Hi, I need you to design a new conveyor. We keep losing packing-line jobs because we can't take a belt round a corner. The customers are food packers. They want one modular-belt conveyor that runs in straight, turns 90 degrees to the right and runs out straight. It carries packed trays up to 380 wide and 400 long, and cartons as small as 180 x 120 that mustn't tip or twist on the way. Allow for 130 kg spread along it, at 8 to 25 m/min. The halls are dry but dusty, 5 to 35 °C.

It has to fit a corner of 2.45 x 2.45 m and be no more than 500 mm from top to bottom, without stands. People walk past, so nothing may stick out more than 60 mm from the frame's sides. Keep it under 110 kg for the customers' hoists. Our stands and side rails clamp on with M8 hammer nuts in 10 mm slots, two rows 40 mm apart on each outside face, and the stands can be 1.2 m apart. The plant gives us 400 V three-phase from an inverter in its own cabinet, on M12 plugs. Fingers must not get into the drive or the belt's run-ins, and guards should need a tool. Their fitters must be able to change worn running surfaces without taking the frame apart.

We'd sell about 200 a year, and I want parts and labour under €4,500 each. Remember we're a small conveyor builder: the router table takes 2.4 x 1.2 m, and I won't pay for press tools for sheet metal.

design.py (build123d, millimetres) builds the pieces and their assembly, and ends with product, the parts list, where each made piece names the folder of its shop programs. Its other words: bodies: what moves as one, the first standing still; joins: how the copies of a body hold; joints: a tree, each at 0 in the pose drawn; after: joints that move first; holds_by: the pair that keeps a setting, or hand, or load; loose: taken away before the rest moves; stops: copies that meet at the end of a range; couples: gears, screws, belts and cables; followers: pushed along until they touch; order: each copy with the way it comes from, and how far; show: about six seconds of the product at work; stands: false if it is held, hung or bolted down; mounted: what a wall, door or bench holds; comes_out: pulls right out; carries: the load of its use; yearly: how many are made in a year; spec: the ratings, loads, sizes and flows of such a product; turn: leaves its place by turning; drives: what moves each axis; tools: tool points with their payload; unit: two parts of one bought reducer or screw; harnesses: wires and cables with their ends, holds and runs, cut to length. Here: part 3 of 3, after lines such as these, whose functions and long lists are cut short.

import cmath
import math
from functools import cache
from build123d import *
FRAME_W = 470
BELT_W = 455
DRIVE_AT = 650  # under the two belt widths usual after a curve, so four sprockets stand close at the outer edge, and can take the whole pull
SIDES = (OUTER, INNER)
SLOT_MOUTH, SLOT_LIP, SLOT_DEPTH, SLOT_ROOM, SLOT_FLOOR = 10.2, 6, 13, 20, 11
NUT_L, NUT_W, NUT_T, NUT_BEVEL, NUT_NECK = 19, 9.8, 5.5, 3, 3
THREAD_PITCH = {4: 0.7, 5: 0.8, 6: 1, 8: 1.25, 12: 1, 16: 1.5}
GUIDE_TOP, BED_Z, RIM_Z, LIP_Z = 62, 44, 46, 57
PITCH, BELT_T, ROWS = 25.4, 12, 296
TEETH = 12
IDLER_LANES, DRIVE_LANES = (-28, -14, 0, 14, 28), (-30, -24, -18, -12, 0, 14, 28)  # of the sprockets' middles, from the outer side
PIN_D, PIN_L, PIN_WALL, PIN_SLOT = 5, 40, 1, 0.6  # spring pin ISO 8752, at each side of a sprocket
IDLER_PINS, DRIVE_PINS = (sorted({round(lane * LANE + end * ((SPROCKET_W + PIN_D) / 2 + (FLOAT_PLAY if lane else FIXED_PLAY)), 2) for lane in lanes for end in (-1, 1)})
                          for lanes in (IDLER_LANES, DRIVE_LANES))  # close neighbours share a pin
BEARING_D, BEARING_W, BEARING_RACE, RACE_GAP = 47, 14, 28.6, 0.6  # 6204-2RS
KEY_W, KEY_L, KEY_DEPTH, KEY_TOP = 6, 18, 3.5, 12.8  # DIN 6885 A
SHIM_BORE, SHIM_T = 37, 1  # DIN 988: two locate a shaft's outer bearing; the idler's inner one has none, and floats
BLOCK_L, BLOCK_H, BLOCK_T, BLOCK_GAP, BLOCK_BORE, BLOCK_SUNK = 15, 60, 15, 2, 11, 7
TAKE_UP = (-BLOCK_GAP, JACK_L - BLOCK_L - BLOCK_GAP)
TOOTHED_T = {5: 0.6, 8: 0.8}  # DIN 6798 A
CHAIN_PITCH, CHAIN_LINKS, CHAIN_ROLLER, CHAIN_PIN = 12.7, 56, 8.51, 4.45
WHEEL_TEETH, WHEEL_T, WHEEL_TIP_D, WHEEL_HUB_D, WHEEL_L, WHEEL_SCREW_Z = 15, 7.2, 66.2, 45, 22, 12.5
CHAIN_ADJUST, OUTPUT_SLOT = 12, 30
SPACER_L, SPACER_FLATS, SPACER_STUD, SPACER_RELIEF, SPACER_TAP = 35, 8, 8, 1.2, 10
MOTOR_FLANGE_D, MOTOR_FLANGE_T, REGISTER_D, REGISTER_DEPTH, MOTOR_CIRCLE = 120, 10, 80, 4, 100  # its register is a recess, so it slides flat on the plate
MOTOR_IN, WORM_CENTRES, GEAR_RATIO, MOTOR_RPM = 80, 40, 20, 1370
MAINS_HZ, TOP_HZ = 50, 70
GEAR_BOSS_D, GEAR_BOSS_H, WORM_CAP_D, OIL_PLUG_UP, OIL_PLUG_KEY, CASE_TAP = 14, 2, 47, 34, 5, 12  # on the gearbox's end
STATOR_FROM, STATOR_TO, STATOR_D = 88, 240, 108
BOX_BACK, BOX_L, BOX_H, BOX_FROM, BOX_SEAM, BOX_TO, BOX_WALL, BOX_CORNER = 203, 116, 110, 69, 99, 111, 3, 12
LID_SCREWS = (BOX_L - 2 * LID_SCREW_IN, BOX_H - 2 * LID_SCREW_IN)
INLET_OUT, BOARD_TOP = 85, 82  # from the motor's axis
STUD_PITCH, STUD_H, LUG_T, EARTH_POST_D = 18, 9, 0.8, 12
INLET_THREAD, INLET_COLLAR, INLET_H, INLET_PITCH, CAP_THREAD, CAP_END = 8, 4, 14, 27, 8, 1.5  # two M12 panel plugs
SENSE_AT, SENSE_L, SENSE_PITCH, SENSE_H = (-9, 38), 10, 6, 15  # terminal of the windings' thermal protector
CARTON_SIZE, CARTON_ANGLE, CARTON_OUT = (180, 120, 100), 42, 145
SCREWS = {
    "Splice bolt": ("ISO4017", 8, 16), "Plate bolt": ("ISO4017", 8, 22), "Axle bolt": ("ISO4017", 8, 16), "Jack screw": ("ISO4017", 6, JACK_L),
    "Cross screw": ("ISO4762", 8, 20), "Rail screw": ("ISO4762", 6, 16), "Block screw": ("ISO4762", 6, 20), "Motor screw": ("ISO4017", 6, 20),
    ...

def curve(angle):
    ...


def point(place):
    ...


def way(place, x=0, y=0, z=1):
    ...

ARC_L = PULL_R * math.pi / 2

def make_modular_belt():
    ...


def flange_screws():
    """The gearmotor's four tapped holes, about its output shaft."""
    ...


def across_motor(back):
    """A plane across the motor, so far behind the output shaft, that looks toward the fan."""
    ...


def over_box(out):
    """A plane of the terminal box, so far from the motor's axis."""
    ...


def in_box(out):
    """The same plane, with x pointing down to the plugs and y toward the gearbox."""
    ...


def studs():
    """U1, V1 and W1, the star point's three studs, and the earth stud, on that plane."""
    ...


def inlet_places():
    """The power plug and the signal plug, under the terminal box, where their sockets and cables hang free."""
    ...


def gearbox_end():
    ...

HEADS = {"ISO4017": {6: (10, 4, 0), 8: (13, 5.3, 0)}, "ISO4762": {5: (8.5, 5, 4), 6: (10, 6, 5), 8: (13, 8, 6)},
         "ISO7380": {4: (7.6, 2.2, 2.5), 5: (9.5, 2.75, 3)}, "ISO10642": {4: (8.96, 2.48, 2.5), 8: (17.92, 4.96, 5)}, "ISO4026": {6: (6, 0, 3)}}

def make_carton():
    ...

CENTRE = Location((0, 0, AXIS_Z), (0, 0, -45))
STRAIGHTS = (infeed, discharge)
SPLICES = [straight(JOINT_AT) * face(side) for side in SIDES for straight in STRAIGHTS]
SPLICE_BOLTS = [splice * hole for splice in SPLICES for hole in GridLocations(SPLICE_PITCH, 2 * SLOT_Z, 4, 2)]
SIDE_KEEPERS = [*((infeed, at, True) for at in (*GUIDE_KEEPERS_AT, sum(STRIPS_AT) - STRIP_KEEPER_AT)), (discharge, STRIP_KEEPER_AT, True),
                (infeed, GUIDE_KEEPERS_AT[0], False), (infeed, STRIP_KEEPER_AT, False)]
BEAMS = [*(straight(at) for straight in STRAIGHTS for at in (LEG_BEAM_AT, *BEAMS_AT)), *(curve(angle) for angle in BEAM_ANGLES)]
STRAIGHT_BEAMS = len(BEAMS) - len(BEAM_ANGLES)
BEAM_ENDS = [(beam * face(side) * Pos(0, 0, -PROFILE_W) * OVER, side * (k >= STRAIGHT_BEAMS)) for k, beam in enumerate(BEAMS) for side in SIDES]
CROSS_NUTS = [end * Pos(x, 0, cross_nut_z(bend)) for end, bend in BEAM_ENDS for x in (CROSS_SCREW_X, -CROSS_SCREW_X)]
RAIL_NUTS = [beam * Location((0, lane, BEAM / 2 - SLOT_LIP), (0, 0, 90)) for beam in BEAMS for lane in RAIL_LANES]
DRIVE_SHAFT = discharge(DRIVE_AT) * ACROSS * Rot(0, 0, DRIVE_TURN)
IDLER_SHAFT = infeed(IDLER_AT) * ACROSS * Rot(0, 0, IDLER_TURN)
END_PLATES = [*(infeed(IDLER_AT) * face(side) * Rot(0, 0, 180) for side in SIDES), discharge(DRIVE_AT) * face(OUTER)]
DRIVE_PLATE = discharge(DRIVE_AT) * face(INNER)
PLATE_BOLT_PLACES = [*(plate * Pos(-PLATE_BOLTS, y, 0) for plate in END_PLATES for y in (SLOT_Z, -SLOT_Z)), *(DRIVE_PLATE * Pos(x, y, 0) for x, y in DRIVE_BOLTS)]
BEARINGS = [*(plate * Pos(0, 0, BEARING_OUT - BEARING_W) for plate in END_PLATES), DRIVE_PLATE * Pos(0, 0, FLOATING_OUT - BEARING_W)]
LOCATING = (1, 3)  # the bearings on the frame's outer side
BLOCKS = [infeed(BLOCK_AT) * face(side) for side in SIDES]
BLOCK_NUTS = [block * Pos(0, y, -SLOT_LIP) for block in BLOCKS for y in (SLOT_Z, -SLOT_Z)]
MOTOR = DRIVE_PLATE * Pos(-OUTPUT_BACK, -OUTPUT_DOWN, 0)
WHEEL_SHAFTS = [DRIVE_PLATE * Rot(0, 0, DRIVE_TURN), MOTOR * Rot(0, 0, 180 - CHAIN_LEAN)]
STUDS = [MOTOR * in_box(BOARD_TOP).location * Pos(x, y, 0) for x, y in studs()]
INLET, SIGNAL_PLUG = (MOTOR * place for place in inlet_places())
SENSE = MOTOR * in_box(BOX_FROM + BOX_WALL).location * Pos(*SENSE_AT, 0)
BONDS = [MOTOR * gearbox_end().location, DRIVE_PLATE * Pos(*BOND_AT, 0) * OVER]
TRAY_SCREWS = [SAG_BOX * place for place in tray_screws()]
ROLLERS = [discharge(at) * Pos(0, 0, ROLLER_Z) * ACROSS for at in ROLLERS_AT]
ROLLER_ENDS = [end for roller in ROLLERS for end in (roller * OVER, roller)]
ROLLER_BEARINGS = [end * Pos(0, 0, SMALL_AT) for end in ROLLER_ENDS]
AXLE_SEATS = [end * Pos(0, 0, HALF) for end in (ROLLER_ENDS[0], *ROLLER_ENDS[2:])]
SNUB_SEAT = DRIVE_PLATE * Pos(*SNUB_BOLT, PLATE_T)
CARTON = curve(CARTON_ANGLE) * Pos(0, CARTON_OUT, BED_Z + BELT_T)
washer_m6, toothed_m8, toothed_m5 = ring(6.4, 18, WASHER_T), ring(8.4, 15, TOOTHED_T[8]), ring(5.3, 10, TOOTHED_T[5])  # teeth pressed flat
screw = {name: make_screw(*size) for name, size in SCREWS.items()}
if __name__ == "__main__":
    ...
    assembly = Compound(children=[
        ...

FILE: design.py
        SNUB_SEAT * Pos(0, 0, TOOTHED_T[8]) * screw["Snub bolt"],  # Snub bolt-1
        *[place * toothed_m8 for place in (*AXLE_SEATS, SNUB_SEAT)],  # Axle washer

        make_modular_belt(),  # Modular belt-1
        CARTON * make_carton(),  # Carton-1
    ])


# ---------------------------------------------------------------- product

def some(piece, first, last=None):
    return [f"{piece}-{n}" for n in range(first, (last or first) + 1)]


def tapped(d, start, end, male=False):
    return {"male": male, "d": d, "pitch": THREAD_PITCH[d], "from": list(start), "to": list(end)}


def tapped_at(d, place, depth, male=False):
    return tapped(d, point(place), point(place * Pos(0, 0, -depth)), male)


def put(copies, toward, travel):
    return {"put": copies, "from": list(toward), "travel": travel}


def turned_in(piece, places, first=1):
    """Hammer nuts drop through the slot's mouth and turn a quarter."""
    return [{**put([f"{piece}-{n}"], way(place), SLOT_DEPTH), "turn": {"at": point(place), "axis": way(place), "angle": 90}} for n, place in enumerate(places, first)]


UP, DOWN = [0, 0, 1], [0, 0, -1]
GEARMOTOR = "worm gearbox with three-phase motor 400 V 370 W, thermal protector in the windings, ratio 20, 68 rpm, 40 N m, flange 120 with recess 80, shaft 20, IP55"
MOTOR_PAINT, BELT_BLUE, GUIDE_BLACK, GUARD_BLACK = "#7fa6c4 paint", "#3a60ac plastic", "#4a4b4e plastic", "#464647 paint"
SHOW_SPEED = 280  # mm a second, 17 m/min
CARTON_ARC = ARC_L * (90 - CARTON_ANGLE) / 90
LOAD_KG, LOAD_TORQUE = 150, 25  # the full load asks 20 to 27 N m at a friction of 0.2 to 0.25, and a start in one second 4.4 more
GEAR_TORQUE, MOTOR_TORQUE, MOTOR_AMPS = 40, 29, 1.1  # N m at 50 Hz and at top speed; at 14 Hz its own fan cools it for 70% of the first
LEADS = [("U", "brown", STUDS[0], 51), ("V", "black", STUDS[1], 47), ("W", "grey", STUDS[2], 51), ("PE", "green-yellow", STUDS[-1], 62)]
LEAD_ROW = way(INLET, 0, -1, 0)
PLUG_THREADS = [tapped(16, (0, 0, 0), (0, 0, -INLET_THREAD), male=True), tapped(12, (0, 0, INLET_H), (0, 0, INLET_COLLAR), male=True)]
JACKS, ROLLER_NAMES = ("outer jack", "inner jack"), ("snub roller", "return roller")
RAILS = ["Inner curve rail-1", "Middle curve rail-1", "Outer curve rail-1", *some("Straight rail", 1, 6)]
SLIDES = ["Inner slide strip-1", "Middle slide strip-1", "Outer slide strip-1", *some("Straight slide strip", 1, 6)]
IDLER_SPROCKETS, DRIVE_SPROCKETS = some("Belt sprocket", 1, len(IDLER_LANES)), some("Belt sprocket", len(IDLER_LANES) + 1, len(IDLER_LANES + DRIVE_LANES))
IDLER_SPRING_PINS, DRIVE_SPRING_PINS = some("Spring pin", 1, len(IDLER_PINS)), some("Spring pin", len(IDLER_PINS) + 1, len(IDLER_PINS + DRIVE_PINS))
CARTON_RUN = DRIVE_AT - 2 * PITCH - CARTON_SIZE[0] / 2

MADE = [
    (("Outer curve profile", "Inner curve profile", "Straight profile", "Cross member", "Roller tube",
      "Inner curve rail", "Middle curve rail", "Outer curve rail", "Straight rail"), "aluminium 6063-T6", "anodised aluminium"),
    (("Cross plate", "Outer cross plate", "Inner cross plate", "End plate", "Drive plate", "Adjuster block", "Roller hub"), "aluminium 6061-T6", "anodised aluminium"),
    (("Splice plate",), "mild steel S235", "zinc steel"),
    (("Outer curve guide", "Inner curve guide", "Outer return guide", "Inner return guide", "Wear strip", "Return strip",
      "Inner slide strip", "Middle slide strip", "Outer slide strip", "Straight slide strip"), "UHMW-PE", GUIDE_BLACK),
    (("Idler shaft", "Drive shaft", "Roller axle"), "stainless steel 303", "stainless steel"),
    (("Belt sprocket",), "PA6", "black plastic"),
    (("Bearing cover",), "acetal (POM)", GUIDE_BLACK),
    (("Chain guard", "Inner sag side", "Outer sag side", "Sag tray"), "steel DC01", GUARD_BLACK),
]
pieces = {name: {"folder": name.lower().replace(" ", "_"), "material": material, "finish": finish} for names, material, finish in MADE for name in names}
pieces |= {name: {"bought": f"{standard} M{d}x{length}", "finish": "blackened steel" if name in ("Cover screw", "Guard screw", "Tray screw") else "zinc steel"}
           for name, (standard, d, length) in SCREWS.items()}
pieces["Lid screw"]["finish"] = MOTOR_PAINT
pieces |= {name: {"bought": f"nylon countersunk socket screw M{d} x {length}, head as ISO 10642", "material": "PA6", "finish": "black plastic", "grams": 0.2,
                  "threads": [tapped(d, (0, 0, -HEADS[standard][d][1]), (0, 0, -length), male=True)]}
           for name, (standard, d, length) in SCREWS.items() if name in ("Keeper screw", "Slide screw")}
pieces |= {name: {"bought": f"hammer nut for slot 10, M{d}, steel, ribbed", "material": "mild steel", "finish": "zinc steel", "grams": 6, "threads": [tapped(d, (0, 0, NUT_NECK), (0, 0, -NUT_T))]}
           for name, d in (("Splice nut", 8), ("Cross nut", 8), ("Plate nut", 8), ("Rail nut", 6), ("Block nut", 6))}
pieces |= {
    **{name: {"bought": "toothed lock washer DIN 6798 A 8.4", "material": "spring steel", "finish": "zinc steel", "grams": 0.7} for name in ("Plate washer", "Axle washer")},
    "Motor washer": {"bought": "large or penny washer ISO7093 M6, 18 x 1.6, zinc steel", "material": "mild steel", "finish": "zinc steel", "grams": 2.8},
    "Bearing shim": {"bought": f"shim ring {SHIM_BORE} x {BEARING_D} x {SHIM_T}, steel, DIN 988", "material": "mild steel", "finish": "bright steel", "grams": 5},
    "Guard spacer": {"bought": f"male-female hexagon standoff M5 x {SPACER_L} + {SPACER_STUD}, {SPACER_FLATS} across flats, brass", "material": "brass", "finish": "brass", "grams": 16,
                     "threads": [tapped(5, (0, 0, -SPACER_RELIEF), (0, 0, -SPACER_STUD), male=True), tapped(5, (0, 0, SPACER_L), (0, 0, SPACER_L - SPACER_TAP))]},
    "Clinch nut": {"bought": "CLINCH M5"},
    "Terminal nut": {"bought": "ISO4032 M4", "finish": "brass"},
    "Power inlet": {"bought": "panel plug M12 power, S-coded, 3 + PE, 630 V 12 A, IP67, thread M16 x 1.5, with leads", "material": "brass", "finish": "nickel", "grams": 22, "threads": PLUG_THREADS},
    "Signal plug": {"bought": "panel plug M12, A-coded, 4 pins, 250 V 4 A, IP67, thread M16 x 1.5, with leads", "material": "brass", "finish": "nickel", "grams": 18, "threads": PLUG_THREADS},
    "Plug cap": {"bought": "screw cap for panel plug M12", "material": "PA6", "finish": "black plastic", "grams": 1, "threads": [tapped(12, (0, 0, 0), (0, 0, CAP_THREAD))]},
    "Earth washer": {"bought": "toothed lock washer DIN 6798 A 5.3", "material": "spring steel", "finish": "zinc steel", "grams": 0.3},
    "Shaft bearing inner": {"bought": "BEARING 6204"},
    "Shaft bearing outer": {"bought": "BEARING 6204"},
    "Roller bearing inner": {"bought": "BEARING 6002-2RS C3", "material": "bearing steel 100Cr6", "finish": "steel", "grams": 9},
    "Roller bearing outer": {"bought": "BEARING 6002-2RS C3", "material": "bearing steel 100Cr6", "finish": "steel", "grams": 22},
    "Spring pin": {"bought": f"slotted spring pin ISO 8752 {PIN_D} x {PIN_L}, heavy duty, stainless", "material": "stainless spring steel 301", "finish": "stainless steel", "grams": 3.7},
    "Bearing circlip": {"bought": "shaft circlip DIN 471 20 x 1.2, groove 19 x 1.3", "material": "spring steel", "finish": "blackened steel", "grams": 1.3, "flexible": True},
    "Key": {"bought": f"parallel key DIN6885 A 6 x 6 x {KEY_L}, steel C45", "material": "steel C45", "finish": "bright steel", "grams": 4.7},
    "Chain wheel": {"bought": "sprocket 08B-1, 15 teeth, bore 20, keyway 6, 22 long", "material": "steel C45", "finish": "steel", "grams": 270,
                    "threads": [tapped(6, (WHEEL_HUB_D / 2, 0, -WHEEL_SCREW_Z), (KEY_TOP, 0, -WHEEL_SCREW_Z))]},
    "Roller chain": {"bought": f"roller chain 08B-1, simplex, {CHAIN_LINKS} pitches", "material": "steel", "finish": "grey steel", "grams": 497},
    "Modular belt": {"bought": f"side-flexing modular belt chain, pitch {PITCH}, {BELT_W} wide, {ROWS} rows, acetal on nylon rods", "material": "acetal (POM)", "finish": BELT_BLUE, "grams": 25000},
    "Carton": {"bought": "carton {} x {} x {}, packed".format(*CARTON_SIZE), "material": "card", "finish": "#b98f5c paint", "grams": 1500, "prop": True},
    "Gearmotor case": {"bought": GEARMOTOR, "material": "aluminium", "finish": MOTOR_PAINT, "grams": 7700, "threads": [
        *(tapped_at(6, Pos(x, y, 0), MOTOR_FLANGE_T) for x, y in flange_screws()),
        *(tapped_at(16, place, INLET_THREAD) for place in inlet_places()), tapped_at(5, gearbox_end().location, CASE_TAP),
        *(tapped_at(5, over_box(BOX_SEAM).location * hole, CASE_TAP) for hole in GridLocations(*LID_SCREWS, 2, 2)),
        *(tapped_at(4, in_box(BOARD_TOP + STUD_H).location * Pos(x, y, 0), STUD_H, male=True) for x, y in studs())]},
    "Gearmotor cowl": {"bought": GEARMOTOR, "material": "mild steel", "finish": MOTOR_PAINT, "grams": 350},
    "Gearmotor lid": {"bought": GEARMOTOR, "material": "aluminium", "finish": MOTOR_PAINT, "grams": 130},
    "Star link": {"bought": GEARMOTOR, "material": "brass", "finish": "brass", "grams": 2},
    "Protector terminal": {"bought": GEARMOTOR, "material": "PA6", "finish": "white plastic", "grams": 5},
    "Gearmotor rotor": {"bought": GEARMOTOR, "material": "steel C45", "finish": "black plastic", "grams": 900},
    "Gearmotor shaft": {"bought": GEARMOTOR, "material": "steel C45", "finish": "steel", "grams": 920},
}


def side_steps(k, name):
    """One side of the frame with its guides; k is 0 for the outer side."""
    side, steps = SIDES[k], [{"put": [f"{name} curve profile-1"]}]
    keepers = some("Keeper screw", k * len(SIDE_KEEPERS) + 1, (k + 1) * len(SIDE_KEEPERS))
    for j, straight in enumerate(STRAIGHTS):
        n, out = 2 * k + j + 1, way(SPLICES[2 * k + j])
        steps += [put(some("Straight profile", n), [1 - j, j, 0], 20), *turned_in("Splice nut", SPLICE_BOLTS[8 * n - 8:8 * n], 8 * n - 7),
                  put(some("Splice plate", n), out, 10), put(some("Splice bolt", 8 * n - 7, 8 * n), out, 20)]
    return [*steps, put([f"{name} curve guide-1", f"{name} return guide-1"], [side, side, 0], 35),
            put([f"Wear strip-{2 * k + 1}", f"Return strip-{k + 1}"], [0, side, 0], 25), put(some("Wear strip", 2 * k + 2), [side, 0, 0], 25),
            *({"put": [keeper], "path": [[0, 0, 10], [30, 0, 0], [0, 0, 20]]} for keeper in keepers[:2]),  # in under the lip
            put(keepers[2:4], UP, 30), put(keepers[4:], DOWN, 30)]


def beam_steps(k):
    """A cross member with its plates, built aside and lowered between the two sides."""
    plates = some("Cross plate", 2 * k + 1, 2 * k + 2) if k < STRAIGHT_BEAMS else [f"{name} cross plate-{k - STRAIGHT_BEAMS + 1}" for name in ("Outer", "Inner")]
    aside, screws = [{"put": some("Cross member", k + 1)}], []
    for n, plate in enumerate(plates, 2 * k + 1):
        end = BEAM_ENDS[n - 1][0]
        aside += [put([plate], way(end, z=-1), 10), put(some("Core screw", n), way(end, z=-1), 30)]
        screws += [put(some("Cross screw", 2 * n - 1, 2 * n), way(end), 25)]
    return [{"group": f"cross member {k + 1}", "steps": aside}, put([f"@cross member {k + 1}"], UP, 110), *screws]


def shaft_steps(name, place, sprockets, pins):
    """The sprockets go onto a shaft from its inner end, and the pins are driven in beside them."""
    return [{"put": [name]}, *(put([copy], way(place), FRAME_W) for copy in sprockets), put(pins, way(place, 0, 1, 0), PIN_L)]


def bearing_steps(n, plate, bolts):
    out = way(BEARINGS[n - 1])
    under, over = ([put(some("Bearing shim", k), out, 45)] if n in LOCATING else [] for k in (n, n + 1))
    steps = [put([plate], out, 45), put(some("Plate washer", *bolts), out, 5), put(some("Plate bolt", *bolts), out, 25), *under,
             put([f"Shaft bearing inner-{n}", f"Shaft bearing outer-{n}"], out, 45), put(some("Bearing circlip", n), out, 30), *over]
    return steps + ([put(some("Bearing cover", n), out, 10), put(some("Cover screw", 4 * n - 3, 4 * n), out, 20)] if n <= len(END_PLATES) else [])


def roller_steps(k, name):
    """Each bearing is pressed into its hub, and the hubs into the tube, over the axle."""
    first, second = hubs = [f"{name} hub {n}" for n in (1, 2)]
    aside = [{"group": hub, "steps": [{"put": some("Roller hub", n)}, put([f"Roller bearing inner-{n}", f"Roller bearing outer-{n}"], way(ROLLER_ENDS[n - 1], z=-1), 15)]}
             for n, hub in enumerate(hubs, 2 * k + 1)]
    return [*aside, {"group": name, "steps": [{"put": some("Roller axle", k + 1)}, put([f"@{first}"], IN, 30), put(some("Roller tube", k + 1), OUT, FRAME_W), put([f"@{second}"], OUT, 30)]}]


OUT, IN = way(DRIVE_PLATE), way(DRIVE_PLATE, z=-1)

order = [
    *side_steps(0, "Outer"),
    {"group": "inner side", "steps": side_steps(1, "Inner")}, put(["@inner side"], UP, 130),
    *turned_in("Cross nut", CROSS_NUTS),
    *(step for k in range(len(BEAMS)) for step in beam_steps(k)),
    *turned_in("Rail nut", RAIL_NUTS),
    put(RAILS, UP, 50),
    put(some("Rail screw", 1, len(RAIL_NUTS)), UP, 55), put(SLIDES, UP, 30), put(some("Slide screw", 1, len(SLIDES)), UP, 30),
    *({"group": f"{name} sag side".lower(), "steps": [{"put": [f"{name} sag side-1"]}, *(put(some("Clinch nut", n), way(TRAY_SCREWS[n - 1], z=-1), 5) for n in range(first, first + 4))]}
      for name, first in (("Inner", 1), ("Outer", 5))),
    *(step for k, name in enumerate(ROLLER_NAMES) for step in roller_steps(k, name)),
    put(["@inner sag side"], DOWN, 30), put(some("Hanger screw", 5, 8), DOWN, 10), *(put([f"@{name}"], IN, 30) for name in ROLLER_NAMES),
    put(["@outer sag side"], IN, 30), put(some("Hanger screw", 1, 4), DOWN, 10),
    *(put(some(piece, n), way(seat), 20) for n, seat in enumerate(AXLE_SEATS, 1) for piece in ("Axle washer", "Axle bolt")),
    *turned_in("Plate nut", [place * Pos(0, 0, -SLOT_LIP) for place in PLATE_BOLT_PLACES]),
    {"group": "idler", "steps": shaft_steps("Idler shaft-1", IDLER_SHAFT, IDLER_SPROCKETS, IDLER_SPRING_PINS)}, put(["@idler"], [1, 0, 0], 60),
    {"group": "drive shaft", "steps": shaft_steps("Drive shaft-1", DRIVE_SHAFT, DRIVE_SPROCKETS, DRIVE_SPRING_PINS)}, put(["@drive shaft"], [0, 1, 0], 60),
    *(step for n in (1, 2, 3) for step in bearing_steps(n, f"End plate-{n}", (2 * n - 1, 2 * n))),
    *bearing_steps(4, "Drive plate-1", (7, 10)), put(["Axle washer-4"], OUT, 5), put(["Snub bolt-1"], OUT, 30),
    *turned_in("Block nut", BLOCK_NUTS),
    *(step for n, block in enumerate(BLOCKS, 1) for step in (put(some("Adjuster block", n), way(block), 20), put(some("Block screw", 2 * n - 1, 2 * n), way(block), 25))),
    put(some("Jack screw", 1, 2), [-1, 0, 0], 20),
    {"put": ["Modular belt-1"], "in_place": "threaded"},
    put(["Gearmotor case-1", "Gearmotor cowl-1", "Gearmotor rotor-1", "Gearmotor shaft-1"], IN, 45),
    put(some("Motor washer", 1, 4), OUT, 5), put(some("Motor screw", 1, 4), OUT, 25),
    *(put(some("Key", n), way(shaft, 1, 0, 0), 6) for n, shaft in enumerate(WHEEL_SHAFTS, 1)),
    put(some("Chain wheel", 1, 2), OUT, 25),
    *(put(some("Set screw", n), way(shaft, 1, 0, 0), 12) for n, shaft in enumerate(WHEEL_SHAFTS, 1)),
    {"put": ["Roller chain-1"], "in_place": "opened"},
    put(some("Guard spacer", 1, 2), OUT, 10), put(["Chain guard-1"], OUT, 40), put(some("Guard screw", 1, 2), OUT, 10),
    *(put(some(piece, n), way(place), 15) for n, place in enumerate(BONDS, 1) for piece in ("Earth washer", "Earth screw")),
    # Link, protector terminal and lid come fitted to the gearmotor, and the lid is taken off for wiring
    put(["Star link-1", "Protector terminal-1"], OUT, 30), put(["Power inlet-1", "Signal plug-1"], way(INLET), 10), put(some("Terminal nut", 1, len(STUDS)), OUT, 20),
    put(["Gearmotor lid-1"], OUT, 10), put(some("Lid screw", 1, 4), OUT, 20), put(some("Plug cap", 1, 2), way(INLET), 10),
    {"put": ["Sag tray-1"], "path": [[0, 0, -10], [-FRAME_W - 30, 0, 0]]},  # in from the outer side, over the gearmotor
    *(put(some("Tray screw", n), way(place), 10) for n, place in enumerate(TRAY_SCREWS, 1)),
    put(["Carton-1"], UP, 20),
]

product = {
    "name": "Curved modular belt conveyor",
    "yearly": 200,
    "pieces": pieces,
    "bodies": {
        "frame": [],
        "motor": ["Gearmotor case-1", "Gearmotor cowl-1", "Gearmotor lid-1", *some("Lid screw", 1, 4), *some("Terminal nut", 1, len(STUDS)), "Star link-1", "Protector terminal-1",
                  "Power inlet-1", "Signal plug-1", *some("Plug cap", 1, 2), "Earth washer-1", "Earth screw-1", *some("Motor screw", 1, 4), *some("Motor washer", 1, 4)],
        "drive shaft": ["Drive shaft-1", *DRIVE_SPROCKETS, *DRIVE_SPRING_PINS, *some("Shaft bearing inner", 3, 4), *some("Bearing circlip", 3, 4),
                        "Chain wheel-1", "Key-1", "Set screw-1"],
        "gearmotor shaft": ["Gearmotor shaft-1", "Chain wheel-2", "Key-2", "Set screw-2"],
        "rotor": ["Gearmotor rotor-1"],
        "take-up": [*some("End plate", 1, 2), *some("Shaft bearing outer", 1, 2), *some("Bearing shim", 1, 2), *some("Bearing cover", 1, 2), *some("Cover screw", 1, 8),
                    *some("Plate bolt", 1, 4), *some("Plate washer", 1, 4), *some("Plate nut", 1, 4)],
        "idler": ["Idler shaft-1", *IDLER_SPROCKETS, *IDLER_SPRING_PINS, *some("Shaft bearing inner", 1, 2), *some("Bearing circlip", 1, 2)],
        "outer jack": ["Jack screw-1"],
        "inner jack": ["Jack screw-2"],
        **{name: [f"Roller tube-{n}", *some("Roller hub", 2 * n - 1, 2 * n), *some("Roller bearing outer", 2 * n - 1, 2 * n)] for n, name in enumerate(ROLLER_NAMES, 1)},
        "carton": ["Carton-1"],
    },
    "joins": [
        *([copy, shaft, "press"] for shaft, pins in (("Idler shaft-1", IDLER_SPRING_PINS), ("Drive shaft-1", DRIVE_SPRING_PINS)) for copy in pins),
        *([f"Clinch nut-{n}", "Inner sag side-1" if n <= 4 else "Outer sag side-1", "press"] for n in range(1, 9)),
        *([f"Shaft bearing inner-{n}", "Idler shaft-1" if n <= 2 else "Drive shaft-1", "press"] for n in range(1, 5)),
        *(join for k in (1, 2) for n in (2 * k - 1, 2 * k) for join in ([f"Roller hub-{n}", f"Roller tube-{k}", "press"], [f"Roller bearing outer-{n}", f"Roller hub-{n}", "press"])),
    ],
    "joints": [
        {"name": "chain tension", "type": "slide", "on": "frame", "moves": "motor", "at": point(MOTOR), "axis": DOWN, "range": [-CHAIN_ADJUST / 2, CHAIN_ADJUST / 2],
         "holds_by": ["Gearmotor case-1", "Drive plate-1"]},
        {"name": "gearmotor", "type": "hinge", "on": "motor", "moves": "gearmotor shaft", "at": point(MOTOR), "axis": IN},
        {"name": "rotor", "type": "hinge", "on": "motor", "moves": "rotor", "at": point(MOTOR * across_motor(STATOR_FROM).location), "axis": [0, 1, 0]},
        {"name": "drive shaft", "type": "hinge", "on": "frame", "moves": "drive shaft", "at": point(DRIVE_SHAFT), "axis": IN},
        {"name": "take-up", "type": "slide", "on": "frame", "moves": "take-up", "at": point(IDLER_SHAFT), "axis": [1, 0, 0], "range": list(TAKE_UP), "holds_by": ["Plate nut-1", "Straight profile-1"]},
        {"name": "idler", "type": "hinge", "on": "take-up", "moves": "idler", "at": point(IDLER_SHAFT), "axis": way(IDLER_SHAFT, z=-1)},
        *({"name": name, "type": "hinge", "on": "frame", "moves": name, "at": point(place), "axis": OUT} for name, place in zip(ROLLER_NAMES, ROLLERS)),
        *({"name": name, "type": "screw", "on": "frame", "moves": name, "at": point(block * Pos(0, 0, BLOCK_T / 2)), "axis": [1, 0, 0], "pitch": THREAD_PITCH[6],
           "range": [360 * run / THREAD_PITCH[6] for run in (TAKE_UP[0] - BLOCK_L, TAKE_UP[1])], "comes_out": True, "after": {other: 360 * end / THREAD_PITCH[6]}}
          for name, other, block, end in zip(JACKS, reversed(JACKS), BLOCKS, TAKE_UP)),
        {"name": "carton", "type": "turn-slide", "on": "frame", "moves": "carton", "at": point(CENTRE), "axis": [0, 1, 0], "about": DOWN, "loose": True,
         "range": {"turn": [-CARTON_ANGLE, 90 - CARTON_ANGLE], "slide": [0, CARTON_RUN]}, "after": {"carton.turn": 90 - CARTON_ANGLE}},
    ],
    "stops": [{"joint": "take-up", "at": TAKE_UP[0], "between": ["End plate-1", "Adjuster block-1"]},
              *({"joint": name, "at": 360 * TAKE_UP[1] / THREAD_PITCH[6], "between": [f"Jack screw-{n}", f"Adjuster block-{n}"]} for n, name in enumerate(JACKS, 1)),
              *({"joint": "chain tension", "at": end * CHAIN_ADJUST / 2, "between": ["Motor screw-1", "Drive plate-1"]} for end in (-1, 1))],
    "followers": [{"joint": "take-up", "between": ["End plate-1", "Jack screw-1"], "toward": -1}],  # the belt draws each plate against its own jack screw

    "couples": [
        {"follows": "rotor", "drive": "gearmotor", "ratio": GEAR_RATIO, "between": ["Gearmotor rotor-1", "Gearmotor shaft-1"], "unit": True},
        {"follows": "drive shaft", "drive": "gearmotor", "between": ["Chain wheel-1", "Chain wheel-2"], "belt": "Roller chain-1"},
        *({"follows": "idler", "drive": "drive shaft", "ratio": 1, "between": list(pair), "belt": "Modular belt-1"} for pair in zip(2 * IDLER_SPROCKETS, DRIVE_SPROCKETS)),
        *({"follows": name, "drive": "drive shaft", "between": [f"Roller tube-{n}", DRIVE_SPROCKETS[DRIVE_LANES.index(0)]], "belt": "Modular belt-1", "crossed": True}
          for n, name in enumerate(ROLLER_NAMES, 1)),
    ],
    "drives": [{"joint": "gearmotor", "by": ["Gearmotor case-1", "Gearmotor shaft-1"], "rated": MOTOR_TORQUE, "peak": 52, "speed": round(6 * MOTOR_RPM * TOP_HZ / MAINS_HZ / GEAR_RATIO), "brake": False}],
    "tools": [{"on": "Middle slide strip-1", "at": point(curve(45) * Pos(0, 0, BED_Z + BELT_T)), "payload_kg": LOAD_KG}],  # the load is spread over the whole belt
    # Supplies, from the plant's cabinet, which holds the isolator, fuses of 6 A, the inverter with its overload trip at 1.1 A (less at low speed) and torque limit of 130%, and the emergency stop circuit:
    # 400 V three-phase, 1.1 A, 14 to 70 Hz for 5 to 30 m/min, from the inverter through the power inlet to the one load, the motor, wired in star;
    # 24 V, 0.1 A, the inverter's fault input, through the signal plug and the thermal protector, which opens when the windings run hot;
    # the trip latches, and the belt starts again only after a reset and a start by hand.
    # Earth comes in with the power, and goes on from the gearbox to the drive plate; toothed washers and the hammer nuts' ribs lead it through the coats to frame and sag box.
    "harnesses": [{
        "name": "Motor supply", "after": "Power inlet-1",
        "ends": {"inlet": {"on": "Power inlet-1", "by": "lead", "at": point(INLET * Pos(0, 0, -INLET_THREAD)), "out": way(INLET, z=-1), "row": LEAD_ROW, "pitch": 3.2},
                 **{net: {"on": "Gearmotor case-1", "by": "ring M4", "at": point(stud), "out": way(INLET), "row": OUT} for net, _, stud, _ in LEADS}},
        "runs": [["inlet", length, net] for net, _, _, length in LEADS],
        "wires": [[net, f"inlet.{n}", f"{net}.1", f"1.5 mm2 {colour} 600 V", MOTOR_AMPS * (net != "PE")] for n, (net, colour, _, _) in enumerate(LEADS, 1)],
    }, {
        "name": "Thermal protector", "after": "Signal plug-1",
        "ends": {"plug": {"on": "Signal plug-1", "by": "lead", "at": point(SIGNAL_PLUG * Pos(0, 0, -INLET_THREAD)), "out": way(INLET, z=-1), "row": LEAD_ROW, "pitch": 3.5},
                 "protector": {"on": "Protector terminal-1", "by": "ferrule", "at": point(SENSE * Pos(SENSE_L / 2, 0, BOARD_TOP - BOX_FROM - BOX_WALL)), "out": way(INLET),
                               "row": LEAD_ROW, "pitch": SENSE_PITCH}},
        "runs": [["plug", 50, "protector"]],
        "wires": [[f"TH{n}", f"plug.{n}", f"protector.{n}", f"0.5 mm2 {colour} 600 V", 0.1] for n, colour in ((1, "brown"), (2, "white"))],
    }, {
        "name": "Frame earth", "after": "Guard screw-1",
        "ends": {"motor": {"on": "Gearmotor case-1", "by": "ring M5", "at": point(BONDS[0]), "out": OUT, "row": way(BONDS[0])},
                 "frame": {"on": "Drive plate-1", "by": "ring M5", "at": point(BONDS[1]), "out": DOWN, "row": way(BONDS[1])}},
        "runs": [["motor", 92, "frame"]],
        "wires": [["PE", "motor.1", "frame.1", "4 mm2 green-yellow flex", 0]],
    }],
    "order": order,
    "show": [{"move": {"gearmotor": round(360 * run / (TEETH * PITCH)), **carton}, "seconds": round(step / SHOW_SPEED, 2), "steady": True} for run, step, carton in (
        (CARTON_ARC, CARTON_ARC, {"carton.turn": 90 - CARTON_ANGLE}), (CARTON_ARC + CARTON_RUN, CARTON_RUN, {"carton.slide": CARTON_RUN}))],
    "stands": False,
    "mounted": ["Outer curve profile-1", "Inner curve profile-1", *some("Straight profile", 1, 4)],  # the plant's stands, anchored to the floor, bolt to the outer slots
    "carries": [{"on": SLIDES, "newtons": round(9.81 * LOAD_KG)}],  # through the belt, whose edges also bear on the guides
    "spec": {
        "size": [2196, 2192, 429],  # without the carton
        "grams": 90000,  # an estimate from the sections and the belt's weight, with the gear oil
        "volts": 400, "watts": 370, "ip": 55,  # the motor's rating, at its shaft
        "mates": [["Straight profile-1", "slot B10"], ["Straight profile-4", "slot B10"], ["Cross member-2", "slot B10"], ["Drive shaft-1", "keyed shaft 20"],
                  ["Idler shaft-1", "shaft seat 6204", point(BEARINGS[0]), way(BEARINGS[0])], ["End plate-1", "housing seat 6204"],
                  ["Roller axle-1", "shaft seat 6002", point(ROLLER_BEARINGS[0]), way(ROLLER_BEARINGS[0])],
                  ["Roller hub-1", "housing seat 6002", point(ROLLER_BEARINGS[0]), way(ROLLER_BEARINGS[0], z=-1)],
                  ["Signal plug-1", "M12 male"]],
        "work": [{"drive": "gearmotor", "by": "motor", "out": "drive shaft", "travel": 360, "newtons": 1000 * LOAD_TORQUE, "rated": 1000 * MOTOR_TORQUE}],
        "loads": [{"joint": "drive shaft", "newton_metres": GEAR_TORQUE}],
    },
}
